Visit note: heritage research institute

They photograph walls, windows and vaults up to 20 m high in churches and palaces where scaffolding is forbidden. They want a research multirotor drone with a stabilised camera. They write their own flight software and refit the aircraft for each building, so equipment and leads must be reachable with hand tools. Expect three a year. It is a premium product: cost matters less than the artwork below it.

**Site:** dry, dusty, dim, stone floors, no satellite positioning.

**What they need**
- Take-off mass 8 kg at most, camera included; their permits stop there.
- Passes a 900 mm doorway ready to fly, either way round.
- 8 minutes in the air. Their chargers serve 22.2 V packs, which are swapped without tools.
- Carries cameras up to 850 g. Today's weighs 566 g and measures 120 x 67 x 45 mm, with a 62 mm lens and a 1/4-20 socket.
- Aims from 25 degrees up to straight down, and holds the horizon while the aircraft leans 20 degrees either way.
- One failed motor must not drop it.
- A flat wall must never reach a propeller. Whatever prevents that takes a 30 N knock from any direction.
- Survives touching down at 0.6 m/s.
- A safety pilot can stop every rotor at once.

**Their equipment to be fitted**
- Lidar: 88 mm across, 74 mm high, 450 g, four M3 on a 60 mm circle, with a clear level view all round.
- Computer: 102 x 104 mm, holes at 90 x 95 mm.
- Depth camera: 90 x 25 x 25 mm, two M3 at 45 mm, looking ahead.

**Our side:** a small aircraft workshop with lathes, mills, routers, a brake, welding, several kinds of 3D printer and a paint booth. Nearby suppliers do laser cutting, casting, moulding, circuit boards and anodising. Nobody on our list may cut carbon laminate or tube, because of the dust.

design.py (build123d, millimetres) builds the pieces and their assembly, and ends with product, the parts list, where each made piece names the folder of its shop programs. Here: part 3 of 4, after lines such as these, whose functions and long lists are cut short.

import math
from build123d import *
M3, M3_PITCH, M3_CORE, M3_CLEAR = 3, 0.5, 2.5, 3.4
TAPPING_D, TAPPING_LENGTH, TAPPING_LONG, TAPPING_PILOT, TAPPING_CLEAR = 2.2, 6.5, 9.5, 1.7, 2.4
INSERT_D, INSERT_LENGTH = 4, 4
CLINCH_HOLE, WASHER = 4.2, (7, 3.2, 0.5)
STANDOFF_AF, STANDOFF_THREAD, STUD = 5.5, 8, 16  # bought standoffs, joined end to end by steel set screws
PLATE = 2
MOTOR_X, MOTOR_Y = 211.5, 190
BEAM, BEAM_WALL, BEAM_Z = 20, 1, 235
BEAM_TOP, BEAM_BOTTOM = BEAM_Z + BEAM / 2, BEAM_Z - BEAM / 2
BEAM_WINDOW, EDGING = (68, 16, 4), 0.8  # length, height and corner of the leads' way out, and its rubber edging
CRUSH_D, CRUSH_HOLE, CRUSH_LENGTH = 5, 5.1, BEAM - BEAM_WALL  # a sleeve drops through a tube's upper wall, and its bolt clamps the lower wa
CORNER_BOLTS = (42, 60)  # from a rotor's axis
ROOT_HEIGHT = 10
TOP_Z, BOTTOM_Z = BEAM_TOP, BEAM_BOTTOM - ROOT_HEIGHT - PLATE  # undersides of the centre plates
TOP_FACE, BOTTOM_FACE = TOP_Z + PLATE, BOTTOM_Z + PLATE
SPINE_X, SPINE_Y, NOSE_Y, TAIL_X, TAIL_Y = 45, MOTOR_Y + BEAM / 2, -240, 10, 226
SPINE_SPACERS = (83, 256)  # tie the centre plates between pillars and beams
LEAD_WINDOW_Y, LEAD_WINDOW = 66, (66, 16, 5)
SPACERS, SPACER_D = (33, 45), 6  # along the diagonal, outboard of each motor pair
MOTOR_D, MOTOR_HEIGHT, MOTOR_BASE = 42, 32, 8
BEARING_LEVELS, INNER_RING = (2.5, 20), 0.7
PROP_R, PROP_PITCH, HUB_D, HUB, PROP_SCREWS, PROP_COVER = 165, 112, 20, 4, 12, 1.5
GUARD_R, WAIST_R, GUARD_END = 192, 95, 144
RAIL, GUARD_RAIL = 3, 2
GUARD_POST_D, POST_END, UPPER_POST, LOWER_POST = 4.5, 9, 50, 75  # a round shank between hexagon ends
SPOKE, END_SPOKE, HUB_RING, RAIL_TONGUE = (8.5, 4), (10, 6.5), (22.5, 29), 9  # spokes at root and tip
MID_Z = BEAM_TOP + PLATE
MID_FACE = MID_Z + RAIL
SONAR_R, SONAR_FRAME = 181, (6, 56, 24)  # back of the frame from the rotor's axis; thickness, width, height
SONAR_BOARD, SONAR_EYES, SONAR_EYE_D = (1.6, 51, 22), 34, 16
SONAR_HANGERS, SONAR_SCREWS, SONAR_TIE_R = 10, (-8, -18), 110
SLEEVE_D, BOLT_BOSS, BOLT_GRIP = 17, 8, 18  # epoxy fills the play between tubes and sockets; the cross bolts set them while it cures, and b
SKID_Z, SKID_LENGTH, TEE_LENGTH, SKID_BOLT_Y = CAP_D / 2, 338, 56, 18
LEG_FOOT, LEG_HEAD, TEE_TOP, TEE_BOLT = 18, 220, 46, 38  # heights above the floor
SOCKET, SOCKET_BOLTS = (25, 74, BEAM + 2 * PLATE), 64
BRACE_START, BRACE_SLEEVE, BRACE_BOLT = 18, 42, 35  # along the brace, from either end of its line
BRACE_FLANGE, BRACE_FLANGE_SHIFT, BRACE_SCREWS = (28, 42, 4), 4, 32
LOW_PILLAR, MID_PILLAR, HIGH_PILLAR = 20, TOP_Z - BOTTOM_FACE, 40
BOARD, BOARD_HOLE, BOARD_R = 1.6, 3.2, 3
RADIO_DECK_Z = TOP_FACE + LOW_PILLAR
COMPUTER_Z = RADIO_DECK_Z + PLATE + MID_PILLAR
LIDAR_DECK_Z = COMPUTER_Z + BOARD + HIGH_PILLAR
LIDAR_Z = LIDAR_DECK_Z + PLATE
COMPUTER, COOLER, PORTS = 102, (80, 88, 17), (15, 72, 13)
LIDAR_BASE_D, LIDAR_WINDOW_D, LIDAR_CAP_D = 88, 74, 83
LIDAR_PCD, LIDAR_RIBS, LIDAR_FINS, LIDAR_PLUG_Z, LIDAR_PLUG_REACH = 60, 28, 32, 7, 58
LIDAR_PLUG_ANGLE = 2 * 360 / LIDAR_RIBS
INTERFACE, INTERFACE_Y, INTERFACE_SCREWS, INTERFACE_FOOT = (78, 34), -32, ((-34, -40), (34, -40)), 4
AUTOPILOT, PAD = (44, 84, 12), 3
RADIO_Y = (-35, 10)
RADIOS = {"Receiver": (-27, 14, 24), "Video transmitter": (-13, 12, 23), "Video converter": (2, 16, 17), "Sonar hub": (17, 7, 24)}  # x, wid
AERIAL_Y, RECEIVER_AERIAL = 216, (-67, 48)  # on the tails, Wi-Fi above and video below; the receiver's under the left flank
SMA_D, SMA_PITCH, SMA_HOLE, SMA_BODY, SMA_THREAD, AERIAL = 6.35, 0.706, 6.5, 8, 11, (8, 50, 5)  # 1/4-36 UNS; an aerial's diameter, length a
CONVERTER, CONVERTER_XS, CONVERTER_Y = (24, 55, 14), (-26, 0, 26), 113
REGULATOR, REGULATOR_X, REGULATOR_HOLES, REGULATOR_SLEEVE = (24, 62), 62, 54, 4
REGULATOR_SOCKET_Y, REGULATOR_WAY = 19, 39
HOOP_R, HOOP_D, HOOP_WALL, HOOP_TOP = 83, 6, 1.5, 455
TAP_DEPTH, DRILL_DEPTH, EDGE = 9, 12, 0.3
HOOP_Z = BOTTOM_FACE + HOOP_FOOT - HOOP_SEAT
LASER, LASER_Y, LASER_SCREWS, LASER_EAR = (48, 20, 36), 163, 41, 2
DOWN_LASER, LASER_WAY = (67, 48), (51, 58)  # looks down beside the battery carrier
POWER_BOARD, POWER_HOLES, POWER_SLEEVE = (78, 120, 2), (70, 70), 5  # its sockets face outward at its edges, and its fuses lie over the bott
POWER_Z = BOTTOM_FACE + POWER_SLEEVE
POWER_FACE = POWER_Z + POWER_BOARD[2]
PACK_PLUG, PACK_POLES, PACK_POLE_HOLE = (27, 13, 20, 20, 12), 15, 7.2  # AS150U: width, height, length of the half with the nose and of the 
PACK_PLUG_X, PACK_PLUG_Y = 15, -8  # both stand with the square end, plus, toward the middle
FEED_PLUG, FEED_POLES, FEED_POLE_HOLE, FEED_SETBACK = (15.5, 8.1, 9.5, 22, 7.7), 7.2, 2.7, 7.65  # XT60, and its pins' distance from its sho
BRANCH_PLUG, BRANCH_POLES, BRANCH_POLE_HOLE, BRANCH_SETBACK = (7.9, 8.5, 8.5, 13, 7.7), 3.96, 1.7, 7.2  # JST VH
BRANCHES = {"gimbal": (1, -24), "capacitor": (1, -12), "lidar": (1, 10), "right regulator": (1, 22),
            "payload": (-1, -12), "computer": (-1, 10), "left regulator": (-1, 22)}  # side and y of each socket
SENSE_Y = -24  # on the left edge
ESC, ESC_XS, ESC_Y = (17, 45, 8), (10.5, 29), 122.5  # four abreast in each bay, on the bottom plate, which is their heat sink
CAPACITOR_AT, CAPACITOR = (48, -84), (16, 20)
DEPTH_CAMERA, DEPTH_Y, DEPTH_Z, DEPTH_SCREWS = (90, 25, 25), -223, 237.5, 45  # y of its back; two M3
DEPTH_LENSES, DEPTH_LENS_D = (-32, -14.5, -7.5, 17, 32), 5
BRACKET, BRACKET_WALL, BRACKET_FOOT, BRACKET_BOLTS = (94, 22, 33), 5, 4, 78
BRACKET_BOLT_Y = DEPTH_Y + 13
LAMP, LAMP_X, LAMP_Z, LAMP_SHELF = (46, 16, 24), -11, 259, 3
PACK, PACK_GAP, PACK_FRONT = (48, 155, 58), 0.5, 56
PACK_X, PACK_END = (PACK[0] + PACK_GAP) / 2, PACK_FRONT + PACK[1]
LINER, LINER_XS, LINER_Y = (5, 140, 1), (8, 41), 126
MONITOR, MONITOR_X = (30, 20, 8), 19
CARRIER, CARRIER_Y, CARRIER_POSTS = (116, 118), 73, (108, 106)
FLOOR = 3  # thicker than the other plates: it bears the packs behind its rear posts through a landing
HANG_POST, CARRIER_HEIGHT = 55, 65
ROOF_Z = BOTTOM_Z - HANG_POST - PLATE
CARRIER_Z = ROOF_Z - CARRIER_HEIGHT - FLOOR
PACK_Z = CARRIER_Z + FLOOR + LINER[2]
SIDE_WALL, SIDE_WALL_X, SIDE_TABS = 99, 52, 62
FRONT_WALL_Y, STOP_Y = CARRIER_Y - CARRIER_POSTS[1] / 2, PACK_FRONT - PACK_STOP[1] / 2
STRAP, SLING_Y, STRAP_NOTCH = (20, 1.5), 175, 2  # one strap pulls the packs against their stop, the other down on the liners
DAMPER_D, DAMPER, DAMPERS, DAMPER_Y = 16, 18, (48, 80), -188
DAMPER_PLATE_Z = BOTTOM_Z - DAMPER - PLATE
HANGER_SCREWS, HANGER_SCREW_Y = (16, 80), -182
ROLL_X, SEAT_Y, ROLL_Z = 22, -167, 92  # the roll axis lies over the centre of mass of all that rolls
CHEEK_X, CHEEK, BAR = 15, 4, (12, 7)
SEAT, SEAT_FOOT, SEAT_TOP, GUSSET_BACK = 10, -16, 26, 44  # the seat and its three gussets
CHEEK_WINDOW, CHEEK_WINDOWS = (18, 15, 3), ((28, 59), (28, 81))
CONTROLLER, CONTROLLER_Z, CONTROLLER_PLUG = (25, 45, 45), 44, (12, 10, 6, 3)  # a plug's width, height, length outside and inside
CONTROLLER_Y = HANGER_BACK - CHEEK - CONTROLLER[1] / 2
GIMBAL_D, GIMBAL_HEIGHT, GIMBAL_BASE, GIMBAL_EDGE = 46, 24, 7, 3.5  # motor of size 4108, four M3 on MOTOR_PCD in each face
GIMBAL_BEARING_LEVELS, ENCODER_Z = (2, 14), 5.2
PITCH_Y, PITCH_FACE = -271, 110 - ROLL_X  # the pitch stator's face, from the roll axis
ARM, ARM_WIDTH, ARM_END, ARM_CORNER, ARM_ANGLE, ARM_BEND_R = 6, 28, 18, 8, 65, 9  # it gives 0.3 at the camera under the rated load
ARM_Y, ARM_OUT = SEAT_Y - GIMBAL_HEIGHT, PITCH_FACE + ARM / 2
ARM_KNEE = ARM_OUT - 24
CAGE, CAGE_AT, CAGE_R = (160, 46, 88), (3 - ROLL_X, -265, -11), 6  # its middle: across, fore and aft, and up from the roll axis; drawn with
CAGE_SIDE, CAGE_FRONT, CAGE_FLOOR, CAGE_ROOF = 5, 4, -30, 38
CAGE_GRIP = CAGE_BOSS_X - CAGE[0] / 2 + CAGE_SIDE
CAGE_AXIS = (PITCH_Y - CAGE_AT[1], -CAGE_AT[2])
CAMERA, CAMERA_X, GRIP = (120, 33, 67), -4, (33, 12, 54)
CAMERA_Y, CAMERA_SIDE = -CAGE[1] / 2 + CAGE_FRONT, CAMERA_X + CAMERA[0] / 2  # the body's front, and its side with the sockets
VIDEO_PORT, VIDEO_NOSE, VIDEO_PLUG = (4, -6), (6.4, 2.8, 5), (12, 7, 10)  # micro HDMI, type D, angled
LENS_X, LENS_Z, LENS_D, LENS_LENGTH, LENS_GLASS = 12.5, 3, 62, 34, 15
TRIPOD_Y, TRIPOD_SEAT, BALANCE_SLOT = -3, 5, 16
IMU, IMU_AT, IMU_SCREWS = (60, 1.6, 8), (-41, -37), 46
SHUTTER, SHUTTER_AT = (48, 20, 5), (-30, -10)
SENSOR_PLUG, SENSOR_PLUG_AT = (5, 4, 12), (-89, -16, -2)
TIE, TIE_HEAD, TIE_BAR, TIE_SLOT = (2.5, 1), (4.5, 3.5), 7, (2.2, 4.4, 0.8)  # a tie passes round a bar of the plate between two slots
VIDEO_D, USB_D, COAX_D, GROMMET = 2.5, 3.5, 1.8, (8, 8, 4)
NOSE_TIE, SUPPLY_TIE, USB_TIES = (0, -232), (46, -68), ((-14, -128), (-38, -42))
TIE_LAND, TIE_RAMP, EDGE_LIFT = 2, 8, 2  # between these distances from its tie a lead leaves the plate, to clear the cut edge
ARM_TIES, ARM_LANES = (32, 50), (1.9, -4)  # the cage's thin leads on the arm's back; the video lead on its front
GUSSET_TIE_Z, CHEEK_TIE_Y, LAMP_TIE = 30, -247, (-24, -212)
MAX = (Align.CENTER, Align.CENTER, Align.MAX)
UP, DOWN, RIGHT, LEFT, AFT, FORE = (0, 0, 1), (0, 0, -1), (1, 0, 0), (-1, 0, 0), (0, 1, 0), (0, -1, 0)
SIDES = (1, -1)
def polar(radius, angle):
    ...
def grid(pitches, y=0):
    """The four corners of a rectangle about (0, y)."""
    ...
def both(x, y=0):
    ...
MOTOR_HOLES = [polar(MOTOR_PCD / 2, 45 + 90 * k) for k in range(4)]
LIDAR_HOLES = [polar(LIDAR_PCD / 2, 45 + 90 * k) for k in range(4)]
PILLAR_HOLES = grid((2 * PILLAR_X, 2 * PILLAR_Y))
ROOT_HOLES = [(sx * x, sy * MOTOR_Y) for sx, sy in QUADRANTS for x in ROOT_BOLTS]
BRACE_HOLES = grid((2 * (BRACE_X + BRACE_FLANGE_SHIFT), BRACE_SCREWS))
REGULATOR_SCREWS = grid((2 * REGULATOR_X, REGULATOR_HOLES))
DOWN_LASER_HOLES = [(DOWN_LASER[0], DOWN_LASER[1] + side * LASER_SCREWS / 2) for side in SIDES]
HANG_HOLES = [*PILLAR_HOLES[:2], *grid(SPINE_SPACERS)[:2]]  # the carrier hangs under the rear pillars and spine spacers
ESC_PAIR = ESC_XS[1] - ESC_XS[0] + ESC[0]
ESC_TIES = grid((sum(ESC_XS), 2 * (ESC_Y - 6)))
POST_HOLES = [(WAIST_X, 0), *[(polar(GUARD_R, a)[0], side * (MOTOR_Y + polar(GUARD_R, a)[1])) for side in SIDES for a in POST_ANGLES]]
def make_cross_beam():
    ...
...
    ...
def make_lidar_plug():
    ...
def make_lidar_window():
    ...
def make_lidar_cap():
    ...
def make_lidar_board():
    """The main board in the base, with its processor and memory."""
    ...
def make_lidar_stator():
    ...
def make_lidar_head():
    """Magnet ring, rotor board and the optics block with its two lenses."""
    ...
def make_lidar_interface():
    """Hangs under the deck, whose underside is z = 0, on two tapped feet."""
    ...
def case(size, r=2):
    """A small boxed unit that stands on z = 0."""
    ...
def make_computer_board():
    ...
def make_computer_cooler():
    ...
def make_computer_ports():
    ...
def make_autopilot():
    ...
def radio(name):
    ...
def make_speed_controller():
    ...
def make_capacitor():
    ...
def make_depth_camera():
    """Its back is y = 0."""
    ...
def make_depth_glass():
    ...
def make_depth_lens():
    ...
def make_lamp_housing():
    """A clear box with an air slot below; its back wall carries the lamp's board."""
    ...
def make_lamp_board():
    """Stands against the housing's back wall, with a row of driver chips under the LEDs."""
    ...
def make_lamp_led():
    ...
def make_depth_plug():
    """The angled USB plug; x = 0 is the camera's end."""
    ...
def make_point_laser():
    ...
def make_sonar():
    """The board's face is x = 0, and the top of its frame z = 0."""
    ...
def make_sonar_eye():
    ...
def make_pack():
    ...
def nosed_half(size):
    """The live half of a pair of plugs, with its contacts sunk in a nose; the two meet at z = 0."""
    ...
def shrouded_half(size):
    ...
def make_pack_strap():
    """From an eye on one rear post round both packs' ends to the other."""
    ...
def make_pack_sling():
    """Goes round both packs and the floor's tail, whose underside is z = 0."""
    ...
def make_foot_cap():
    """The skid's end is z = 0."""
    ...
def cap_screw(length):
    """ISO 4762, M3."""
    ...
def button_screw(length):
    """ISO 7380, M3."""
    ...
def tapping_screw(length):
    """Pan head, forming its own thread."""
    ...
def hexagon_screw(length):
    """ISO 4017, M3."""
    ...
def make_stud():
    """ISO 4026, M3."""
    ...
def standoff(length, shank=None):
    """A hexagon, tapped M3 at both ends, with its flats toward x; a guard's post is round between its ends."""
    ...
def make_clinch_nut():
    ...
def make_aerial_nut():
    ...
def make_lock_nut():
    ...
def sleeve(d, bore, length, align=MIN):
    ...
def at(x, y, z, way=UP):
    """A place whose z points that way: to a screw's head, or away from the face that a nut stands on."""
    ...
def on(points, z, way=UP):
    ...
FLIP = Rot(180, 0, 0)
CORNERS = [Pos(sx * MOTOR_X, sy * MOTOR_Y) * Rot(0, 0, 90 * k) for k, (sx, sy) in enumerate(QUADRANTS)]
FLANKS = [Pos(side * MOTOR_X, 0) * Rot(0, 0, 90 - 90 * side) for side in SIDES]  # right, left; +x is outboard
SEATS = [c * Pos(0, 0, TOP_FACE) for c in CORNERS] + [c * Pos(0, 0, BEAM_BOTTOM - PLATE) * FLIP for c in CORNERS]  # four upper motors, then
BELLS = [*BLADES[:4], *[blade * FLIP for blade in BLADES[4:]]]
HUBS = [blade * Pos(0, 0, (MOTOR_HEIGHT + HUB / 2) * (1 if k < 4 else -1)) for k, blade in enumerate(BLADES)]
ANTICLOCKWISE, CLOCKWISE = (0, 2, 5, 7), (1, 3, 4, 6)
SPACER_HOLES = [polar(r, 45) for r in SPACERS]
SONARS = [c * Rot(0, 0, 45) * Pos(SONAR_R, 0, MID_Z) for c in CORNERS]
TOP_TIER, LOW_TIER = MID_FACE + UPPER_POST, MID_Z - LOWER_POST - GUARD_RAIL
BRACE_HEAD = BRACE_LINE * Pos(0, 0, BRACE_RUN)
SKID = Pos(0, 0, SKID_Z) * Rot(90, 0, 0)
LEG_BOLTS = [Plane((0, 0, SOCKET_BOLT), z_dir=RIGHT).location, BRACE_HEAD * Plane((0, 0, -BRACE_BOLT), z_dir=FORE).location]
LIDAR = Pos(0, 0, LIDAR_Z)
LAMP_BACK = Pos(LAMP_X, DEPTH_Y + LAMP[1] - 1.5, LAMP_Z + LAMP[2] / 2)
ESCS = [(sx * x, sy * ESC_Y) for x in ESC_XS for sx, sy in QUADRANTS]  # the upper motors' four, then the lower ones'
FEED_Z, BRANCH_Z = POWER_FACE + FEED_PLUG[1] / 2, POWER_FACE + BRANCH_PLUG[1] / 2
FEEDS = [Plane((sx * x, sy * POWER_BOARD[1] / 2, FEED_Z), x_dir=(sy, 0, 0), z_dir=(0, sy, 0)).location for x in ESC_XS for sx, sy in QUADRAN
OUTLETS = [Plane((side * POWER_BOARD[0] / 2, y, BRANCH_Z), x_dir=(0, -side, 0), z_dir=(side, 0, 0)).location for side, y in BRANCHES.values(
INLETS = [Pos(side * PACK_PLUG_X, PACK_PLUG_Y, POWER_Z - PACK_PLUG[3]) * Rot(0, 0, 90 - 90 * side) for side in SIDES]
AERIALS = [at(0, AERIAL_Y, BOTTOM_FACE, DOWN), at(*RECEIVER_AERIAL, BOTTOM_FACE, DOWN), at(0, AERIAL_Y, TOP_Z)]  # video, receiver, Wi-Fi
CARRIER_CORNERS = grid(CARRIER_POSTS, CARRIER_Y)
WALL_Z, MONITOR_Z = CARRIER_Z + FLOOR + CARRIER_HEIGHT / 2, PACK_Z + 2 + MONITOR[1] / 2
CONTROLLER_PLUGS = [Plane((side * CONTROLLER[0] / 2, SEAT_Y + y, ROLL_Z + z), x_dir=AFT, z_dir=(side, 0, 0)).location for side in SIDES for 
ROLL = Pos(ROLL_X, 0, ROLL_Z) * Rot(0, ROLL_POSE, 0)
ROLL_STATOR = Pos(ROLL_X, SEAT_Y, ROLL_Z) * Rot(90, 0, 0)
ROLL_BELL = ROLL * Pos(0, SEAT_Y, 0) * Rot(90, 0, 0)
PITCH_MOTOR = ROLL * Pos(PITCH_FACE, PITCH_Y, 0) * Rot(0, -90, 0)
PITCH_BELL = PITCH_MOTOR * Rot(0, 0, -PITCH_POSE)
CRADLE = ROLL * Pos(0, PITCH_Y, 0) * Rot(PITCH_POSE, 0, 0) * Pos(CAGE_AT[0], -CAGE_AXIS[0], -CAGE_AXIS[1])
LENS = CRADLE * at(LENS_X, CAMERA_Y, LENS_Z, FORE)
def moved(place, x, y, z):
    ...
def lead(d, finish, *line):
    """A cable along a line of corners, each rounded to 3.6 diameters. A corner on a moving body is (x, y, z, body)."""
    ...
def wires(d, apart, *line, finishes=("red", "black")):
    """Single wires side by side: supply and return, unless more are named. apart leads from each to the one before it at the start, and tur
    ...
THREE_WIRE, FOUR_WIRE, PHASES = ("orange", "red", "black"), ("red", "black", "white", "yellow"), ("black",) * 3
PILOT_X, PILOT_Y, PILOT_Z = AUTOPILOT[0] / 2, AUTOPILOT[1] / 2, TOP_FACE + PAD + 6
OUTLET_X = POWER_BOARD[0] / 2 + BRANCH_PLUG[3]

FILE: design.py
def power_cables():
    """From the packs to the board, and from its edges to regulators, converters and capacitor."""
    def outlet(name):
        side, y = BRANCHES[name]
        return side, y, (side * OUTLET_X, y, BRANCH_Z)

    cables, plug_z, pack_z = [], POWER_Z - PACK_PLUG[2] - PACK_PLUG[3], PACK_Z + PACK[2] / 2
    regulator_z, brick_y = TOP_FACE + REGULATOR_SLEEVE + BOARD, CONVERTER_Y - CONVERTER[1] / 2
    for side, name in zip(SIDES, ("right regulator", "left regulator")):
        x, r, end = side * PACK_X, side * REGULATOR_X, REGULATOR_SOCKET_Y
        for finish, pole, z in (("red", PACK_PLUG_X - PACK_POLES / 2, pack_z + 8), ("black", PACK_PLUG_X + PACK_POLES / 2, pack_z + 1)):
            cables.append(lead(5, finish, (x, PACK_FRONT, z), (x, PACK_FRONT - 14, z), (side * pole, PACK_PLUG_Y, z), (side * pole, PACK_PLUG_Y, plug_z)))
        balance_x = side * (MONITOR_X + MONITOR[0] / 2)
        cables.append(lead(1.4, "white", (balance_x + side * 8, PACK_FRONT, MONITOR_Z), (balance_x + side * 8, PACK_FRONT - 6, MONITOR_Z), (balance_x, PACK_FRONT - 6, MONITOR_Z)))  # flat balance lead
        _, y, start = outlet(name)
        cables += wires(1.5, (0, side * 2.5, 0), start, (r, y, BRANCH_Z), (r, REGULATOR_WAY, BRANCH_Z), (r, REGULATOR_WAY, 269), (r, end, 269), (r, end, regulator_z))
        cables += wires(1.5, (2, 0, 0), (r, -end, regulator_z), (r, -end, 267), (side * 58, -35, 267), (side * 50, -35, PILOT_Z), (side * 34, -24, PILOT_Z), (side * PILOT_X, -24, PILOT_Z))
    for name, x in zip(("computer", "payload", "lidar"), CONVERTER_XS):
        side, y, start = outlet(name)
        turn = side * (OUTLET_X + 8)
        cables += wires(2, (0, side * BRANCH_POLES, 0), start, (turn, y, BRANCH_Z), (turn, y, 241), (x, y, 241), (x, 63, 241), (x, 63, 256), (x, brick_y, 256))
    _, y, start = outlet("capacitor")
    can_top = BOTTOM_FACE + CAPACITOR[1]
    cables += wires(2, (0, BRANCH_POLES, 0), start, (62, y, BRANCH_Z), (62, y - 15, can_top - 1), (58, -60, can_top + 8), (*CAPACITOR_AT, can_top + 8), (*CAPACITOR_AT, can_top - 1))
    return cables + wires(1.2, (0, 4, 0), (-POWER_BOARD[0] / 2, SENSE_Y, POWER_FACE + 2.5), (-50, SENSE_Y, POWER_FACE + 2.5), (-50, SENSE_Y, 240), (-18, SENSE_Y, 240), (-18, -62, 240),
                          (-18, -62, PILOT_Z - 3), (-18, -PILOT_Y, PILOT_Z - 3))


def body_cables():
    port_x, port_z, sockets_z = COMPUTER / 2 - 2, COMPUTER_Z - PORTS[2] / 2, LIDAR_DECK_Z - INTERFACE_FOOT - BOARD
    radio_x, radio_back, brick_y = {name: size[0] for name, size in RADIOS.items()}, RADIO_Y[1], CONVERTER_Y - CONVERTER[1] / 2
    plug, loop = polar(LIDAR_BASE_D / 2, LIDAR_PLUG_ANGLE), polar(LIDAR_PLUG_REACH + 17, LIDAR_PLUG_ANGLE)
    over_lamp, on_plate, on_deck = LAMP_Z + LAMP[2] + USB_D / 2, TOP_FACE + USB_D / 2, RADIO_DECK_Z + PLATE + USB_D / 2
    (plate_x, plate_y), (deck_x, deck_y), (aerial_x, aerial_y) = *USB_TIES, RECEIVER_AERIAL
    low, high = BOTTOM_FACE + SMA_BODY / 2, TOP_Z - SMA_BODY / 2
    return [
        lead(3, "black", (CONVERTER_XS[0], brick_y, 259), (CONVERTER_XS[0], 78, 259), (-68, 58, 280), (-68, 27, port_z), (-port_x, 27, port_z)),  # 19 V to the computer
        lead(3, "black", (CONVERTER_XS[2] + 7, brick_y, 258), (CONVERTER_XS[2] + 7, 72, 258), (CONVERTER_XS[2] + 7, 72, 324), (-11, 20, sockets_z - 6), (-11, INTERFACE_Y + 7, sockets_z - 6)),  # 24 V to the lidar
        *wires(1.5, (2, 0, 0), (5, brick_y, 259), (5, 78, 259), (3, 78, 274), (radio_x["Video converter"], radio_back, 274)),  # 12 V to the video link
        *wires(1, (0, 0, 1.1), (radio_x["Video converter"], radio_back, 280), (radio_x["Video converter"], 20, 280), (radio_x["Video transmitter"], 20, 280), (radio_x["Video transmitter"], radio_back, 280),
               finishes=THREE_WIRE),
        *wires(1, (1.3, 0, 0), (radio_x["Receiver"], radio_back, 274), (radio_x["Receiver"], 17, 274), (-16, 32, 274), (-16, 32, TOP_FACE + PAD + AUTOPILOT[2]), finishes=THREE_WIRE),
        lead(2, "black", (PILOT_X, 5, PILOT_Z + 2), (40, 5, PILOT_Z + 2), (52, 9, 263), (64, 9, 263), (64, 9, port_z), (port_x, 9, port_z)),  # serial line to the computer
        lead(2, "black", (radio_x["Sonar hub"], radio_back, 274), (radio_x["Sonar hub"], 27, 274), (64, 27, 276), (64, 27, port_z), (port_x, 27, port_z)),
        lead(3.5, "black", (*plug, LIDAR_Z + LIDAR_PLUG_Z), (*loop, LIDAR_Z + LIDAR_PLUG_Z), (*loop, 321), (28, 10, sockets_z - 4), (28, INTERFACE_Y + 15, sockets_z - 4)),  # lidar
        lead(3, "black", (-29, INTERFACE_Y + 11, sockets_z - 7), (-29, -7, sockets_z - 7), (-64, -7, sockets_z - 7), (-64, -27, port_z), (-port_x, -27, port_z)),  # network
        lead(USB_D, "black", (-47, DEPTH_Y - 12, DEPTH_Z + 6), (-47, DEPTH_Y - 12, 254), (LAMP_TIE[0] - 4, DEPTH_Y - 17, over_lamp - 8), (LAMP_TIE[0], DEPTH_Y - 3, over_lamp), (LAMP_TIE[0], -198, over_lamp),
             (plate_x, -146, on_plate + EDGE_LIFT), (plate_x, plate_y - TIE_RAMP, on_plate + EDGE_LIFT), (plate_x, plate_y - TIE_LAND, on_plate), (plate_x, plate_y + 5, on_plate),
             (deck_x, deck_y - 20, on_deck), (deck_x, -27, on_deck), (-72, -27, on_deck), (-72, -9, port_z), (-port_x, -9, port_z)),  # depth camera, tied three times
        *wires(0.9, (1, 0, 0), (-3.5, LASER_Y - LASER[1] / 2, 256), (-3.5, 146, 256), (-3.5, 146, 267), (-3.5, 60, 267), (-3.5, 50, PILOT_Z), (-3.5, PILOT_Y, PILOT_Z), finishes=FOUR_WIRE),  # upward laser
        lead(2, "black", (DOWN_LASER[0] - LASER[1] / 2, LASER_WAY[1], 203), (*LASER_WAY, 205), (*LASER_WAY, 228), (57, 61, 240), (57, 61, PILOT_Z - 3), (36, 55, PILOT_Z - 3), (32, 36, PILOT_Z - 3),
             (PILOT_X, 36, PILOT_Z - 3)),  # downward laser
        *wires(1, (1.1, 0, 0), (4, DEPTH_Y + LAMP[1], LAMP_Z + 6), (4, -196, LAMP_Z + 6), (4, -180, 249), (4, -80, 249), (4, -60, PILOT_Z), (4, -PILOT_Y, PILOT_Z), finishes=THREE_WIRE),  # status lamp
        # Coaxial leads to the aerials: video transmitter, receiver, and the computer's Wi-Fi
        lead(COAX_D, "black", (-1.2, AERIAL_Y - SMA_BODY / 2, low), (-1.2, 172, low), (-1.2, 146, 233), (-1.2, 100, 233), (-7.5, 70, 233), (-7.5, 70, 290), (radio_x["Video transmitter"], 30, 290),
             (radio_x["Video transmitter"], radio_back, 288)),
        lead(COAX_D, "black", (aerial_x, aerial_y + SMA_BODY / 2, low), (aerial_x, 62, low), (-44, 68, 233), (-18, 68, 233), (-18, 68, 290), (radio_x["Receiver"], 30, 290), (radio_x["Receiver"], radio_back, 288)),
        lead(COAX_D, "black", (SMA_BODY / 2, AERIAL_Y, high), (12, AERIAL_Y, high), (12, AERIAL_Y, low), (1.2, 196, low), (1.2, 172, low), (1.2, 146, 233), (1.2, 100, 233), (7.5, 70, 233),
             (7.5, 70, COMPUTER_Z + 1), (7.5, COMPUTER / 2 + 1, COMPUTER_Z + 1)),
    ]


def gimbal_cables():
    """The cage's two thin leads leave through the hollow pitch shaft. The video lead, whose plugs pass no shaft, is laid outside: it has a short loop at each joint and at the dampers, and is taut between its ties."""
    def arm(x, y, z):
        return (*moved(ROLL, x, y, z), "roll arm")

    def cage(x, y, z):
        return (*moved(CRADLE, x, y, z), "cage")

    def to_controller(lane, plug_z):
        z, back, lift = lane * ARM_LANES[0] / 2, ARM_Y + 0.8, lane + 1
        return (arm(ARM_OUT + 12, PITCH_Y, z), arm(ARM_OUT + ARM / 2 + 1, PITCH_Y + 28, z), arm(ARM_KNEE + 2.6, back, z), arm(ARM_TIES[0] - 6 + lift, back, z), arm(26 + lift, back + 4, 18 + lift),
                arm(6, back + 7, 30 + lift), (-27 - lift, SEAT_Y - 14, ROLL_Z + 33 + lift), (-27 - lift, plug_y - 18, plug_z), (-27 - lift, plug_y, plug_z), (-plug_x, plug_y, plug_z))

    under, axis_y, axis_z = ROLL_Z + CONTROLLER_Z, *CAGE_AXIS
    plug_x, plug_y, (low_plug, high_plug) = CONTROLLER[0] / 2 + CONTROLLER_PLUG[2], SEAT_Y + CHEEK_WINDOWS[0][0], [ROLL_Z + z for _, z in CHEEK_WINDOWS]
    (tie_x, tie_y), tied_z, supply_y = SUPPLY_TIE, BOTTOM_Z - 1.25, BRANCHES["gimbal"][1]
    (nose_x, nose_y), clear_z, over_nose = NOSE_TIE, tied_z - EDGE_LIFT, BOTTOM_FACE + VIDEO_D / 2 + EDGE_LIFT
    front, lane, cheek, nose_z = ARM_Y - ARM - VIDEO_D / 2, ARM_LANES[1], -CHEEK_X - CHEEK / 2 - VIDEO_D / 2, BOTTOM_FACE + VIDEO_D / 2
    port_x, (port_y, port_z), cheek_z = CAMERA_SIDE + VIDEO_PLUG[2] / 2, VIDEO_PORT, DAMPER_PLATE_Z - BAR[1] / 2
    trigger_x, (inline_x, inline_y, inline_z) = SHUTTER_AT[0] - SHUTTER[0] / 2, SENSOR_PLUG_AT
    return [
        *wires(2.5, (0, 2.6, 0), (OUTLET_X, supply_y, BRANCH_Z), (66, supply_y, BRANCH_Z), (66, -39, BRANCH_Z), (66, -52, clear_z), (66, tie_y + 1, clear_z),
               (tie_x + TIE_RAMP, tie_y + 1, clear_z), (tie_x + TIE_LAND, tie_y + 1, tied_z), (tie_x - 12, tie_y + 1, tied_z),
               (26, -96, 186), (33, -112, 160), (31, plug_y, low_plug), (plug_x, plug_y, low_plug), finishes=("#1f6fd0", "#1f6fd0")),  # supply
        lead(1.8, "white", (PILOT_X, -36, PILOT_Z - 4), (38, -40, 251), (73, -42, 251), (76, -54, 232), (72, tie_y - 2.6, clear_z), (tie_x + TIE_RAMP, tie_y - 2.6, clear_z),
             (tie_x + TIE_LAND, tie_y - 2.6, tied_z), (tie_x - 8, tie_y - 2.6, tied_z), (33, -96, 192), (30, plug_y, high_plug), (plug_x, plug_y, high_plug)),  # commands
        lead(2, "black", (8, -126, under), (8, -126, ROLL_Z + 17), (ROLL_X, -144, ROLL_Z + 17), (ROLL_X, SEAT_Y, ROLL_Z + 17)),  # roll motor and encoder
        lead(2, "black", (0, -126, under), (0, -126, ROLL_Z), (ROLL_X, -146, ROLL_Z), (ROLL_X, SEAT_Y - 2, ROLL_Z + 0.01), arm(0, ARM_Y - ARM - 7, 0), arm(13, ARM_Y - ARM - 7, 0), arm(25, front + 0.2, 0),
             arm(ARM_KNEE - 3, front + 0.2, 0), arm(PITCH_FACE - 4, PITCH_Y + 31, 0), arm(PITCH_FACE - 4, PITCH_Y + GIMBAL_D / 2, 0)),  # pitch motor and encoder, through the roll shaft
        lead(1.5, "red", cage(IMU_AT[0] - IMU[0] / 2, -23.8, IMU_AT[1]), cage(-80, -26, -34), cage(inline_x, inline_y, inline_z - 16), cage(inline_x, inline_y, inline_z + 16), cage(-70, -8, 20), cage(-68, -17, 36),
             cage(66, -17, 36), cage(66, axis_y, axis_z + 1), *to_controller(1, high_plug)),  # the cage's inertial sensor
        lead(1.5, "black", cage(trigger_x, SHUTTER_AT[1], -46), cage(-60, SHUTTER_AT[1], -46), cage(-69, SHUTTER_AT[1], -34), cage(-69, -13, 10), cage(-66.5, -14, 35), cage(62, -15, 36),
             cage(62, axis_y, axis_z - 1), *to_controller(-1, low_plug)),  # the trigger's command
        lead(1.5, "red", cage(trigger_x, SHUTTER_AT[1] + 4, -46), cage(-60, SHUTTER_AT[1] + 4, -46), cage(-70, SHUTTER_AT[1] + 4, -34), cage(-70, 0, 6), cage(CAMERA_X - CAMERA[0] / 2, 0, 6)),  # trigger to camera
        lead(VIDEO_D, "white", cage(port_x, port_y + VIDEO_PLUG[0] / 2, port_z), cage(port_x, 20, port_z), cage(90, 20, port_z), arm(ARM_KNEE + 7, PITCH_Y + 38, 26), arm(ARM_KNEE - 1, front - 10, 26),
             arm(ARM_KNEE - 3, front - 3, lane), arm(ARM_TIES[1] + 1, front, lane), arm(ARM_TIES[0] - 7, front, lane), arm(16, front, -33), (ROLL_X - 22, SEAT_Y - 16, ROLL_Z - 32), (cheek - 4, SEAT_Y - 4, ROLL_Z - 8),
             (cheek, SEAT_Y + TIE_BAR / 2, ROLL_Z + 16), (cheek, SEAT_Y + TIE_BAR / 2, ROLL_Z + GUSSET_TIE_Z + 7), (cheek, CHEEK_TIE_Y + 8, cheek_z), (cheek, CHEEK_TIE_Y - 25, cheek_z),
             (nose_x, NOSE_Y - 18, over_nose), (nose_x, nose_y - TIE_RAMP, over_nose), (nose_x, nose_y - TIE_LAND, nose_z), (nose_x, nose_y + TIE_LAND, nose_z), (nose_x, nose_y + TIE_RAMP, over_nose),
             (nose_x, -176, over_nose), (0, -146, 234), (0, -64, 234), (0, -64, 276), (RADIOS["Video converter"][0], RADIO_Y[0], 276)),  # video
    ]


if __name__ == "__main__":
    nut, tapping, stud, middle_pillar = make_lock_nut(), tapping_screw(TAPPING_LENGTH), make_stud(), standoff(MID_PILLAR)
    cap = {length: cap_screw(length) for length in (25, 30, 35)}
    button = {length: button_screw(length) for length in (6, 8, 10, 12, 14)}
    gimbal_base, gimbal_stator, gimbal_encoder, gimbal_bearing, gimbal_bell = make_gimbal_base(), make_gimbal_stator(), make_gimbal_encoder(), make_gimbal_bearing(), make_gimbal_bell()
    converter, insert = case(CONVERTER), sleeve(INSERT_D, M3, INSERT_LENGTH, MAX)
    rail_bolts, corner_bolts = [[moved(c, *polar(r, a), 0)[:2] for c in CORNERS for a in (180, 270)] for r in CORNER_BOLTS]
    rail_bolts += grid((2 * MOTOR_X, SOCKET_BOLTS))
    tube_bolts = [flank * bolt for flank in FLANKS for bolt in (*TEE_BOLTS, *LEG_BOLTS)]
    bracket_bolts, laser_bolts, spine_spacers = both(BRACKET_BOLTS / 2, BRACKET_BOLT_Y), both(LASER_SCREWS / 2, LASER_Y), grid(SPINE_SPACERS)
    hanger_screws, dampers, inner_spacer, outer_spacer = grid(HANGER_SCREWS, HANGER_SCREW_Y), grid(DAMPERS, DAMPER_Y), *SPACER_HOLES
    pillar_studs = [place for z in (TOP_Z, RADIO_DECK_Z, COMPUTER_Z) for place in on(PILLAR_HOLES, z + (PLATE + STUD) / 2)]
    spoke_width = SPOKE[0] + (SPOKE[1] - SPOKE[0]) * (SONAR_TIE_R - TIE[0]) / GUARD_R
    cheek_face, video, usb = -CHEEK_X - CHEEK / 2, (0, VIDEO_D / 2, VIDEO_D), (0, USB_D / 2, USB_D)
    arm_leads = ((ARM_LANES[1], VIDEO_D / 2, VIDEO_D), (0, 1, 2), *[(side * ARM_LANES[0] / 2, -ARM - 0.8, 1.6) for side in SIDES])

    def each(places, piece):
        return [place * piece for place in places]

    assembly = Compound(children=[
        Pos(0, 0, BOTTOM_Z) * make_bottom_plate(),  # Bottom plate-1
        Pos(0, 0, TOP_Z) * make_top_plate(),  # Top plate-1
        *each([Pos(0, side * MOTOR_Y, BEAM_Z) * Rot(0, 0, 90 + 90 * side) for side in SIDES], make_cross_beam()),  # Cross beam
        *each([flank * Pos(0, 0, BEAM_Z) for flank in FLANKS], make_side_rail()),  # Side rail
        *each([Plane((0, side * (MOTOR_Y - BEAM / 2), BEAM_Z), x_dir=RIGHT, z_dir=(0, -side, 0)).location for side in SIDES], edging(BEAM_WINDOW, BEAM_WALL)),  # Beam edging
        *each([Pos(0, side * LEAD_WINDOW_Y, TOP_FACE) for side in SIDES], edging(LEAD_WINDOW, PLATE)),  # Plate edging
        *each([*on(both(REGULATOR_X, REGULATOR_WAY), TOP_FACE), at(*LASER_WAY, BOTTOM_FACE)], edging(GROMMET, PLATE)),  # Grommet
        *each(on(ROOT_HOLES + corner_bolts + rail_bolts, BEAM_TOP - CRUSH_LENGTH), sleeve(CRUSH_D, BOARD_HOLE, CRUSH_LENGTH)),  # Crush sleeve
        *each(on(ROOT_HOLES, BOTTOM_FACE), sleeve(SPACER_D, M3, ROOT_HEIGHT)),  # Root spacer
        *each(on(spine_spacers, BOTTOM_FACE), middle_pillar),  # Spine spacer
        *each(on(spine_spacers, TOP_FACE) + on(spine_spacers[2:], BOTTOM_Z, DOWN), button[8]),  # Spine screw
        *each(on(ROOT_HOLES, BOTTOM_Z, DOWN), hexagon_screw(40)),  # Root bolt
        *each(on(ROOT_HOLES, TOP_FACE), nut),  # Root nut
        *each([c * Pos(0, 0, z) for z in (BEAM_TOP, BEAM_BOTTOM - PLATE) for c in CORNERS], make_motor_plate()),  # Motor plate
        *each(on(corner_bolts, TOP_FACE), cap[30]),  # Corner bolt
        *each(on(corner_bolts, BEAM_BOTTOM - PLATE, DOWN), nut),  # Corner nut
        *each([c * place for c in CORNERS for place in on(SPACER_HOLES, BEAM_BOTTOM)], sleeve(SPACER_D, M3, BEAM)),  # Corner spacer
        *each([c * place for c in CORNERS for place in (*on(SPACER_HOLES, BEAM_BOTTOM - PLATE, DOWN), at(*inner_spacer, TOP_FACE))], button[8]),  # Spacer screw
        *each([c * at(*outer_spacer, MID_FACE) for c in CORNERS], button[10]),  # Spoke screw

        *each(SEATS, make_motor_base()),  # Motor base
        *each(SEATS, make_motor_stator()),  # Motor stator
        *each([seat * Pos(0, 0, z) for seat in SEATS for z in BEARING_LEVELS], make_motor_bearing()),  # Motor bearing
        *each(BELLS, make_motor_magnet_ring()),  # Motor magnet ring
        *each(BELLS, make_motor_bell()),  # Motor bell

        *each([seat * place for seat in SEATS for place in on(MOTOR_HOLES, -PLATE, DOWN)], hexagon_screw(6)),  # Motor screw
        *each([HUBS[k] for k in ANTICLOCKWISE], make_anticlockwise_propeller()),  # Anticlockwise propeller
        *each([HUBS[k] for k in CLOCKWISE], make_clockwise_propeller()),  # Clockwise propeller
        *each([bell * Pos(0, 0, MOTOR_HEIGHT + HUB) for bell in BELLS], make_propeller_cover()),  # Propeller cover
        *each([bell * place for bell in BELLS for place in on(both(PROP_SCREWS / 2), MOTOR_HEIGHT + HUB + PROP_COVER)], button[10]),  # Propeller screw

        *each([flank * Pos(0, 0, MID_Z) for flank in FLANKS], make_middle_rail()),  # Middle rail
        *each(on(rail_bolts, MID_FACE), cap[35]),  # Rail bolt
        *each(on(rail_bolts, BEAM_BOTTOM - PLATE, DOWN), nut),  # Rail nut
        *each([flank * Pos(0, 0, z) for z in (TOP_TIER, LOW_TIER) for flank in FLANKS], make_guard_rail()),  # Guard rail
        *each([flank * place for flank in FLANKS for place in on(POST_HOLES, MID_FACE)], standoff(UPPER_POST, GUARD_POST_D)),  # Upper guard post
        *each([flank * place for flank in FLANKS for place in on(POST_HOLES, LOW_TIER + GUARD_RAIL)], standoff(LOWER_POST, GUARD_POST_D)),  # Lower guard post
        *each([flank * place for flank in FLANKS for place in on(POST_HOLES, MID_Z + (RAIL - STUD) / 2, DOWN)], stud),  # Guard stud
        *each([flank * place for z, way in ((TOP_TIER + GUARD_RAIL, UP), (LOW_TIER, DOWN)) for flank in FLANKS for place in on(POST_HOLES, z, way)], button[8]),  # Guard screw
        *each(SONARS, make_sonar_frame()),  # Sonar frame
        *each(SONARS, make_sonar()),  # Sonar board
        *each([sonar * at(0, y, -SONAR_FRAME[2] / 2, RIGHT) for sonar in SONARS for y, _ in both(SONAR_EYES / 2)], make_sonar_eye()),  # Sonar transducer
        *each([sonar * at(-SONAR_BOARD[0], 0, z, LEFT) for sonar in SONARS for z in SONAR_SCREWS], tapping),  # Sonar screw
        *each([sonar * Pos(SONAR_FRAME[0] / 2, y, RAIL) for sonar in SONARS for y, _ in both(SONAR_HANGERS / 2)], tapping_screw(TAPPING_LONG)),  # Sonar frame screw
        *each([sonar * Plane((SONAR_TIE_R - SONAR_R, 0, 0), x_dir=AFT, z_dir=DOWN).location for sonar in SONARS], cable_tie(spoke_width, RAIL, (0, 1, 2))),  # Spoke tie

        *each([flank * Pos(0, 0, BEAM_Z) for flank in FLANKS], make_leg_socket()),  # Leg socket
        *each([flank * Pos(0, 0, LEG_FOOT) for flank in FLANKS], make_leg()),  # Leg
        *each([flank * BRACE_LINE * Pos(0, 0, BRACE_START) for flank in FLANKS], make_brace()),  # Brace
        *each([flank * Pos(BRACE_HEAD.position) for flank in FLANKS], make_brace_socket()),  # Brace socket
        *each(on(BRACE_HOLES, BOTTOM_Z - BRACE_FLANGE[2], DOWN), button[10]),  # Brace screw
        *each(on(BRACE_HOLES, BOTTOM_FACE), make_clinch_nut()),  # Brace nut
        *each(FLANKS, make_leg_tee()),  # Leg tee
        *each([flank * SKID * Pos(0, 0, -SKID_LENGTH / 2) for flank in FLANKS], make_skid()),  # Skid
        *each([flank * at(0, side * SKID_LENGTH / 2, SKID_Z, (0, side, 0)) for flank in FLANKS for side in SIDES], make_foot_cap()),  # Foot cap
        *each([bolt * Pos(0, 0, BOLT_GRIP / 2) for bolt in tube_bolts], cap[25]),  # Tube bolt
        *each([bolt * FLIP * Pos(0, 0, BOLT_GRIP / 2) for bolt in tube_bolts], nut),  # Tube nut

        Pos(0, 0, POWER_Z) * make_power_board(),  # Power board-1
        *each(on(grid(POWER_HOLES), BOTTOM_FACE), sleeve(SPACER_D, BOARD_HOLE, POWER_SLEEVE)),  # Power board sleeve
        *each(on(grid(POWER_HOLES), POWER_FACE), button[14]),  # Power board screw
        *each(on(grid(POWER_HOLES), BOTTOM_Z, DOWN), nut),  # Power board nut
        *each(INLETS, shrouded_half(PACK_PLUG)),  # Pack socket
        *each(INLETS, nosed_half(PACK_PLUG)),  # Pack plug
        *each(FEEDS, nosed_half(FEED_PLUG)),  # Feed socket
        *each(FEEDS, shrouded_half(FEED_PLUG)),  # Feed plug
        *each(OUTLETS, nosed_half(BRANCH_PLUG)),  # Branch socket
        *each(OUTLETS, shrouded_half(BRANCH_PLUG)),  # Branch plug
        *each(on(ESCS, BOTTOM_FACE), make_speed_controller()),  # Speed controller
        *each(on(ESC_TIES, BOTTOM_FACE + ESC[2]), cable_tie(ESC_PAIR, ESC[2] + PLATE)),  # Controller tie
        Pos(*CAPACITOR_AT, BOTTOM_FACE) * make_capacitor(),  # Capacitor-1
        *each([Pos(x, y, TOP_FACE + REGULATOR_SLEEVE) for x, y in both(REGULATOR_X)], make_regulator_board()),  # Regulator board
        *each(on(REGULATOR_SCREWS, TOP_FACE), sleeve(SPACER_D, BOARD_HOLE, REGULATOR_SLEEVE)),  # Regulator sleeve
        *each(on(REGULATOR_SCREWS, TOP_FACE + REGULATOR_SLEEVE + BOARD), button[14]),  # Regulator screw
        *each(on(REGULATOR_SCREWS, TOP_Z, DOWN), nut),  # Regulator nut
        Pos(CONVERTER_XS[0], CONVERTER_Y, TOP_FACE) * converter,  # Computer converter-1
        Pos(CONVERTER_XS[1], CONVERTER_Y, TOP_FACE) * converter,  # Payload converter-1
        Pos(CONVERTER_XS[2], CONVERTER_Y, TOP_FACE) * converter,  # Lidar converter-1
        *each([Pos(0, LASER_Y, TOP_FACE), Pos(*DOWN_LASER, BOTTOM_Z) * Rot(0, 0, 90) * FLIP], make_point_laser()),  # Point laser
        *each(on(laser_bolts, TOP_FACE + LASER_EAR) + on(DOWN_LASER_HOLES, BOTTOM_Z - LASER_EAR, DOWN), button[10]),  # Laser screw
        *each(on(laser_bolts, TOP_Z, DOWN) + on(DOWN_LASER_HOLES, BOTTOM_FACE), nut),  # Laser nut
        *each(AERIALS, make_aerial_socket()),  # Aerial socket
        *each([aerial * Pos(0, 0, PLATE) for aerial in AERIALS], make_aerial_nut()),  # Aerial nut
        *each([aerial * Pos(0, 0, SMA_THREAD - AERIAL[2]) for aerial in AERIALS], make_aerial()),  # Aerial

        *each(on(PILLAR_HOLES, BOTTOM_FACE) + on(PILLAR_HOLES, RADIO_DECK_Z + PLATE), middle_pillar),  # Middle pillar
        *each(on(PILLAR_HOLES[2:], BOTTOM_Z, DOWN), button[8]),  # Pillar screw
        *each(on(PILLAR_HOLES, TOP_FACE), standoff(LOW_PILLAR)),  # Low pillar
        *each(on(PILLAR_HOLES, COMPUTER_Z + BOARD), standoff(HIGH_PILLAR)),  # High pillar
        *each(pillar_studs, stud),  # Pillar stud
        Pos(0, 0, TOP_FACE) * make_autopilot_pad(),  # Autopilot pad-1
        Pos(0, 0, TOP_FACE + PAD) * make_autopilot(),  # Autopilot-1
        Pos(0, 0, RADIO_DECK_Z) * make_radio_deck(),  # Radio deck-1
        Pos(RADIOS["Receiver"][0], sum(RADIO_Y) / 2, RADIO_DECK_Z + PLATE) * radio("Receiver"),  # Receiver-1
        Pos(RADIOS["Video transmitter"][0], sum(RADIO_Y) / 2, RADIO_DECK_Z + PLATE) * radio("Video transmitter"),  # Video transmitter-1
        Pos(RADIOS["Video converter"][0], sum(RADIO_Y) / 2, RADIO_DECK_Z + PLATE) * radio("Video converter"),  # Video converter-1
        Pos(RADIOS["Sonar hub"][0], sum(RADIO_Y) / 2, RADIO_DECK_Z + PLATE) * radio("Sonar hub"),  # Sonar hub-1
        Pos(0, 0, COMPUTER_Z) * make_computer_board(),  # Computer board-1
        Pos(0, 0, COMPUTER_Z + BOARD) * make_computer_cooler(),  # Computer cooler-1
        *each([Rot(0, 0, turn) * Pos((COMPUTER - PORTS[0]) / 2, 0, COMPUTER_Z) for turn in (0, 180)], make_computer_ports()),  # Computer ports
        Pos(0, 0, LIDAR_DECK_Z) * make_lidar_deck(),  # Lidar deck-1
        *each(on(PILLAR_HOLES, LIDAR_Z), button[8]),  # Deck screw
        LIDAR * make_lidar_base(),  # Lidar base-1
        LIDAR * make_lidar_board(),  # Lidar main board-1
        LIDAR * make_lidar_stator(),  # Lidar stator-1
        LIDAR * make_lidar_head(),  # Lidar head-1
        LIDAR * make_lidar_window(),  # Lidar window-1
        LIDAR * make_lidar_cap(),  # Lidar cap-1
        LIDAR * Rot(0, 0, LIDAR_PLUG_ANGLE) * at(0, 0, LIDAR_PLUG_Z, RIGHT) * make_lidar_plug(),  # Lidar plug-1
        *each(on(LIDAR_HOLES, LIDAR_DECK_Z, DOWN) + on(INTERFACE_SCREWS, LIDAR_Z), button[6]),  # Lidar screw
        Pos(0, 0, LIDAR_DECK_Z) * make_lidar_interface(),  # Lidar interface-1
        Pos(0, 0, HOOP_Z) * make_hoop(),  # Hoop-1
        *each(on(both(HOOP_R), BOTTOM_FACE), make_hoop_foot()),  # Hoop foot
        *each(on(both(HOOP_R), BOTTOM_Z, DOWN), button[8]),  # Hoop screw

        Pos(0, DEPTH_Y, BOTTOM_FACE) * make_nose_bracket(),  # Nose bracket-1
        *each(on(bracket_bolts, BOTTOM_FACE + BRACKET_FOOT), button[12]),  # Bracket screw
        *each(on(bracket_bolts, BOTTOM_Z, DOWN), nut),  # Bracket nut
        Pos(0, DEPTH_Y, DEPTH_Z) * make_depth_camera(),  # Depth camera-1
        Pos(0, DEPTH_Y, DEPTH_Z) * make_depth_glass(),  # Depth camera glass-1
        *each([at(x, DEPTH_Y - DEPTH_CAMERA[1] + 2, DEPTH_Z, FORE) for x in DEPTH_LENSES], make_depth_lens()),  # Depth camera lens
        Pos(-DEPTH_CAMERA[0] / 2, DEPTH_Y - DEPTH_CAMERA[1] / 2, DEPTH_Z) * make_depth_plug(),  # Depth camera plug-1
        *each(on(both(DEPTH_SCREWS / 2, DEPTH_Y + BRACKET_WALL), DEPTH_Z, AFT), button[8]),  # Depth camera screw
        Pos(LAMP_X, DEPTH_Y + LAMP[1] / 2, LAMP_Z) * make_lamp_housing(),  # Status lamp-1
        LAMP_BACK * make_lamp_board(),  # Status lamp board-1
        *each([LAMP_BACK * at(x, -BOARD, 3, FORE) for x in (-12, 0, 12)], make_lamp_led()),  # Status lamp LED
        Pos(LAMP_X, LAMP_TIE[1], LAMP_Z + LAMP[2]) * cable_tie(LAMP[0], LAMP[2] + LAMP_SHELF, (LAMP_TIE[0] - LAMP_X, *usb[1:]), head=(1, 0)),  # Lamp tie-1
        *each([Pos(*USB_TIES[0], TOP_FACE), Pos(*USB_TIES[1], RADIO_DECK_Z + PLATE)], cable_tie(TIE_BAR, PLATE, usb)),  # USB tie
        Pos(*NOSE_TIE, BOTTOM_FACE) * cable_tie(TIE_BAR, PLATE, video),  # Nose tie-1
        Plane((*SUPPLY_TIE, BOTTOM_Z), x_dir=AFT, z_dir=DOWN).location * cable_tie(TIE_BAR, PLATE, *[(side * (TIE_BAR - 2.5) / 2, 1.25, 2.5) for side in SIDES]),  # Supply tie-1

        *each(on(HANG_HOLES, ROOF_Z + PLATE), standoff(HANG_POST)),  # Hanging post
        *each(on(HANG_HOLES, BOTTOM_Z + (PLATE + STUD) / 2), stud),  # Hanging stud
        *each(on(HANG_HOLES, ROOF_Z, DOWN), button[8]),  # Hanging screw
        Pos(0, 0, ROOF_Z) * make_carrier_plate(),  # Carrier plate-1
        Pos(0, 0, CARRIER_Z) * make_carrier_floor(),  # Carrier floor-1
        *each(on(CARRIER_CORNERS, CARRIER_Z + FLOOR), standoff(CARRIER_HEIGHT)),  # Carrier post
        *each(on(CARRIER_CORNERS, ROOF_Z + PLATE) + on(CARRIER_CORNERS, CARRIER_Z, DOWN), button[8]),  # Carrier screw
        *each([Plane((x - PLATE / 2, y, WALL_Z), x_dir=AFT, z_dir=RIGHT).location for x, y in both(SIDE_WALL_X, CARRIER_Y)], make_side_wall()),  # Side wall
        Pos(0, FRONT_WALL_Y + PLATE / 2, WALL_Z) * Rot(90, 0, 0) * make_front_wall(),  # Front wall-1
        *each([Pos(x, y, PACK_Z) for x, y in both(PACK_X, PACK_FRONT)], make_pack()),  # Pack
        *each([Pos(x, y, MONITOR_Z) * Rot(90, 0, 0) for x, y in both(MONITOR_X, PACK_FRONT)], case(MONITOR)),  # Cell monitor
        *each(on([spot for x in LINER_XS for spot in both(x, LINER_Y)], CARRIER_Z + FLOOR), make_pack_liner()),  # Pack liner
        Pos(0, PACK_FRONT, ROOF_Z) * make_pack_stop(),  # Pack stop-1
        *each(on(both(PACK_X, STOP_Y), ROOF_Z), insert),  # Stop insert
        *each(on(both(PACK_X, STOP_Y), ROOF_Z + PLATE), button[6]),  # Stop screw
        Pos(0, 0, WALL_Z) * make_pack_strap(),  # Pack strap-1
        Pos(0, SLING_Y, CARRIER_Z) * make_pack_sling(),  # Pack sling-1

        *each(on(dampers, BOTTOM_Z - DAMPER), make_damper()),  # Damper
        *each([place for spot in dampers for place in (at(*spot, BOTTOM_Z - DAMPER), at(*spot, BOTTOM_Z, DOWN))], make_damper_nut()),  # Damper nut
        *each(on(dampers, BOTTOM_FACE) + on(dampers, DAMPER_PLATE_Z, DOWN), button[6]),  # Damper screw
        Pos(0, DAMPER_Y, DAMPER_PLATE_Z) * make_damper_plate(),  # Damper plate-1
        Pos(0, 0, BOTTOM_FACE) * make_safety_cord(),  # Safety cord-1
        Pos(0, SEAT_Y, ROLL_Z) * make_gimbal_hanger(),  # Gimbal hanger-1
        *each(on(hanger_screws, DAMPER_PLATE_Z), insert),  # Hanger insert
        *each(on(hanger_screws, DAMPER_PLATE_Z + PLATE), button[6]),  # Hanger screw
        *each([Plane((cheek_face, SEAT_Y + TIE_BAR / 2, ROLL_Z + GUSSET_TIE_Z), x_dir=AFT, z_dir=LEFT).location,
               Plane((cheek_face, CHEEK_TIE_Y, DAMPER_PLATE_Z - BAR[1] / 2), x_dir=UP, z_dir=LEFT).location], cable_tie(TIE_BAR, CHEEK, video)),  # Hanger tie
        Pos(0, SEAT_Y + CONTROLLER_Y, ROLL_Z + CONTROLLER_Z) * make_gimbal_controller(),  # Gimbal controller-1
        *each(CONTROLLER_PLUGS, small_plug(CONTROLLER_PLUG[:3], (CONTROLLER_PLUG[0] - 2, CONTROLLER_PLUG[1] - 2, CONTROLLER_PLUG[3]))),  # Gimbal plug
        *each([ROLL_STATOR, PITCH_MOTOR], gimbal_base),  # Gimbal motor base
        *each([ROLL_STATOR, PITCH_MOTOR], gimbal_stator),  # Gimbal motor stator
        *each([ROLL_STATOR, PITCH_MOTOR], gimbal_encoder),  # Gimbal motor encoder
        *each([motor * Pos(0, 0, z) for motor in (ROLL_STATOR, PITCH_MOTOR) for z in GIMBAL_BEARING_LEVELS], gimbal_bearing),  # Gimbal motor bearing
        *each([ROLL_BELL, PITCH_BELL], gimbal_bell),  # Gimbal motor bell
        *each([ROLL_STATOR * place for place in on(MOTOR_HOLES, -SEAT, DOWN)], button[14]),  # Seat screw
        ROLL * Pos(0, ARM_Y, 0) * make_roll_arm(),  # Roll arm-1
        *each([ROLL_BELL * place for place in on(MOTOR_HOLES, GIMBAL_HEIGHT + ARM)] + [PITCH_MOTOR * place for place in on(MOTOR_HOLES, -ARM, DOWN)], button[10]),  # Arm screw
        *each([ROLL_BELL * Pos(0, 0, GIMBAL_HEIGHT + ARM), PITCH_MOTOR * at(0, 0, -ARM, DOWN)], make_lead_bush()),  # Lead bush
        *each([ROLL * Plane((x, ARM_Y - ARM, 0), x_dir=UP, z_dir=FORE).location for x in ARM_TIES], cable_tie(ARM_WIDTH, ARM, *arm_leads, head=(-1, 0))),  # Arm tie
        CRADLE * make_camera_cage(),  # Camera cage-1
        *each([PITCH_BELL * place for place in on(MOTOR_HOLES, GIMBAL_HEIGHT + CAGE_GRIP)], sleeve(*WASHER)),  # Cage washer
        *each([PITCH_BELL * place for place in on(MOTOR_HOLES, GIMBAL_HEIGHT + CAGE_GRIP + WASHER[2])], button[12]),  # Cage screw
        CRADLE * make_camera_body(),  # Camera body-1
        CRADLE * Plane((CAMERA_SIDE, *VIDEO_PORT), x_dir=AFT, z_dir=RIGHT).location * small_plug(VIDEO_PLUG, VIDEO_NOSE),  # Video plug-1
        LENS * make_camera_lens(),  # Camera lens-1
        LENS * make_lens_glass(),  # Lens glass-1
        CRADLE * at(LENS_X, TRIPOD_Y, CAGE_FLOOR - TRIPOD_SEAT, DOWN) * make_tripod_screw(),  # Tripod screw-1
        CRADLE * Pos(IMU_AT[0], -CAGE[1] / 2, IMU_AT[1]) * make_camera_imu(),  # Cage sensor-1
        *each([CRADLE * at(IMU_AT[0] + x, -CAGE[1] / 2 - IMU[1], IMU_AT[1], FORE) for x, _ in both(IMU_SCREWS / 2)], tapping),  # Cage sensor screw
        CRADLE * Pos(*SENSOR_PLUG_AT) * make_sensor_plug(),  # Sensor plug-1
        CRADLE * Pos(*SHUTTER_AT, -CAGE[2] / 2) * FLIP * case(SHUTTER),  # Shutter trigger-1
    ])

    def some(name, *numbers):
        return [f"{name}-{n}" for n in numbers]

    def span(name, first, last):
        return some(name, *range(first, last + 1))

    def nth(name, k, count):
        """The k-th set of so many copies, from k = 0."""
        return span(name, k * count + 1, (k + 1) * count)

    def put(copies, way=UP, travel=20):
        return {"put": [copies] if isinstance(copies, str) else copies, "from": list(way), "travel": travel}

    def group(name, first, *steps):
        return {"group": name, "steps": [{"put": [first] if isinstance(first, str) else first}, *steps]}

    def made(name, material, finish):
        return {name: {"folder": name.lower().replace(" ", "_"), "material": material, "finish": finish}}

    def unit(bought, material, finish, grams, threads=()):
        return {"bought": bought, "material": material, "finish": finish, "grams": grams, **({"threads": list(threads)} if threads else {})}

    def tapped(start, end, d=M3, pitch=M3_PITCH, male=False):
        return {"male": male, "d": d, "pitch": pitch, "from": list(start), "to": list(end)}

    def tapped_along_z(points, z0, z1):
        return [tapped((x, y, z0), (x, y, z1)) for x, y in points]

    def bought_standoff(length, grams, finish, kind="hexagon standoff, 5.5 across flats"):
        threads = [tapped((0, 0, 0), (0, 0, STANDOFF_THREAD)), tapped((0, 0, length), (0, 0, length - STANDOFF_THREAD))]
        return unit(f"aluminium {kind}, M3 x {length:g}, tapped at both ends", "aluminium 7075", finish, grams, threads)

    def bought_tie(length):
        return {**unit(f"cable tie 2.5 x {length}, nylon, 80 N", "nylon", "black plastic", round(0.003 * length, 1)), "flexible": True}

    LAMINATE, ALLOY, HARD_ALLOY, NYLON = "phenolic laminate", "aluminium 6061-T6", "aluminium 7075-T6", "PA12"
    ROTOR_MOTOR = "brushless outrunner motor 3515, 500 KV, 22.2 V, 28 A, 23 N at 9,400 rpm with a 13 inch propeller"
    GIMBAL_MOTOR = "brushless gimbal motor 4108 with 10 mm hollow shaft in two 6800ZZ bearings and magnetic encoder, 22.2 V, 1.2 A"
    LIDAR_UNIT = "spinning lidar with its brushless spindle motor, 360 x 90 degrees, 24 V 18 W"
    COMPUTER_UNIT = "mini computer 102 x 104 with cooler and Wi-Fi, 19 V 65 W"
    DEPTH_UNIT = "colour and depth camera 90 x 25 x 25, USB 5 V 3.5 W"
    CAMERA_UNIT = "mirrorless camera with 16-50 mm lens and its own cell"
    LAMP_UNIT = "LED status lamp in a clear box, 5 V 1 W"
    DAMPER_UNIT = "rubber vibration mount 16 x 18, tapped M3 at both ends"
    SONAR_UNIT = "ultrasonic range sensor 51 x 22, 8 m, 5 V 0.1 W"
    SCREWS = {  # screws and studs that end in tapped metal take medium threadlocker, which is listed as no join
        "ISO4017 M3x6": ["Motor screw"],  # a spanner reaches these from the side, between the motor plates
        "ISO4017 M3x40": ["Root bolt"],  # threaded to the head, so that its spacer locks it in the bottom plate
        "ISO4762 M3x25": ["Tube bolt"], "ISO4762 M3x30": ["Corner bolt"], "ISO4762 M3x35": ["Rail bolt"],
        "ISO7380 M3x6": ["Lidar screw", "Damper screw", "Hanger screw", "Stop screw"],
        "ISO7380 M3x8": ["Guard screw", "Deck screw", "Hoop screw", "Depth camera screw", "Hanging screw", "Carrier screw", "Spacer screw", "Spine screw", "Pillar screw"],
        "ISO7380 M3x10": ["Spoke screw", "Propeller screw", "Laser screw", "Brace screw", "Arm screw"], "ISO7380 M3x12": ["Bracket screw", "Cage screw"],
        "ISO7380 M3x14": ["Regulator screw", "Power board screw", "Seat screw"], "ISO4026 M3x16": ["Pillar stud", "Guard stud", "Hanging stud"],
        "ISO10511 M3": ["Root nut", "Corner nut", "Rail nut", "Tube nut", "Power board nut", "Regulator nut", "Laser nut", "Bracket nut"],
        "CLINCH M3": ["Brace nut"], "ISO7089 M3": ["Cage washer"],
        "TAPPING 2.2x6.5": ["Sonar screw", "Cage sensor screw"], "TAPPING 2.2x9.5": ["Sonar frame screw"], "INSERT M3x4": ["Hanger insert", "Stop insert"],
    }
    MADE = {
        (LAMINATE, "#232325 plastic"): ["Radio deck", "Lidar deck", "Side wall", "Front wall", "Damper plate"],
        (ALLOY, "aluminium"): ["Cross beam"],
        (ALLOY, "black anodised"): ["Bottom plate", "Top plate", "Motor plate", "Carrier plate", "Carrier floor", "Side rail", "Leg", "Brace", "Skid", "Hoop", "Hoop foot"],
        (HARD_ALLOY, "black anodised"): ["Middle rail", "Guard rail"],
        ("aluminium 5052-H32", "black anodised"): ["Roll arm"],
        (NYLON, "black plastic"): ["Sonar frame", "Leg socket", "Leg tee", "Brace socket", "Nose bracket", "Pack stop"],
        (NYLON, "white plastic"): ["Gimbal hanger", "Camera cage"],
        ("FR4", "green"): ["Power board", "Regulator board"],
        ("foam", "black foam"): ["Autopilot pad"],
        ("rubber", "black rubber"): ["Pack liner"],
    }
    pieces = {name: entry for (material, finish), names in MADE.items() for piece in names for name, entry in made(piece, material, finish).items()}
    pieces["Hoop foot"]["threads"] = tapped_along_z([(0, 0)], 0, TAP_DEPTH)
    pieces |= {name: {"bought": standard} for standard, names in SCREWS.items() for name in names}
    pieces |= {
        "Corner spacer": unit("aluminium round spacer M3 x 20, threaded, outside 6", "aluminium", "plain aluminium", 1.2, tapped_along_z([(0, 0)], 0, BEAM)),
        "Root spacer": unit("aluminium round spacer M3 x 10, threaded, outside 6", "aluminium", "plain aluminium", 0.6, tapped_along_z([(0, 0)], 0, ROOT_HEIGHT)),
        "Crush sleeve": unit("round spacer M3 x 19, bore 3.2, outside 5, aluminium", "aluminium", "plain aluminium", 0.6),
        "Low pillar": bought_standoff(LOW_PILLAR, 1.2, "plain aluminium"),
        "Middle pillar": bought_standoff(MID_PILLAR, 1.9, "plain aluminium"),
        "Spine spacer": bought_standoff(MID_PILLAR, 1.9, "plain aluminium"),
        "High pillar": bought_standoff(HIGH_PILLAR, 2.6, "plain aluminium"),
        "Hanging post": bought_standoff(HANG_POST, 3.7, "black anodised"),
        "Carrier post": bought_standoff(CARRIER_HEIGHT, 4.5, "black anodised"),
        "Upper guard post": bought_standoff(UPPER_POST, 2.4, "black anodised", "round standoff with hexagon ends"),
        "Lower guard post": bought_standoff(LOWER_POST, 3.5, "black anodised", "round standoff with hexagon ends"),
        "Beam edging": unit("rubber grommet strip for 1 mm sheet", "rubber", "black rubber", 0.7),
        "Plate edging": unit("rubber grommet strip for 2 mm sheet", "rubber", "black rubber", 0.8),
        "Grommet": unit("rubber grommet for an 8 mm hole, 2 mm panel", "rubber", "black rubber", 0.2),
        **{name: bought_tie(100) for name in ("Spoke tie", "USB tie", "Nose tie", "Supply tie", "Hanger tie", "Arm tie")},
        "Controller tie": bought_tie(160), "Lamp tie": bought_tie(200),
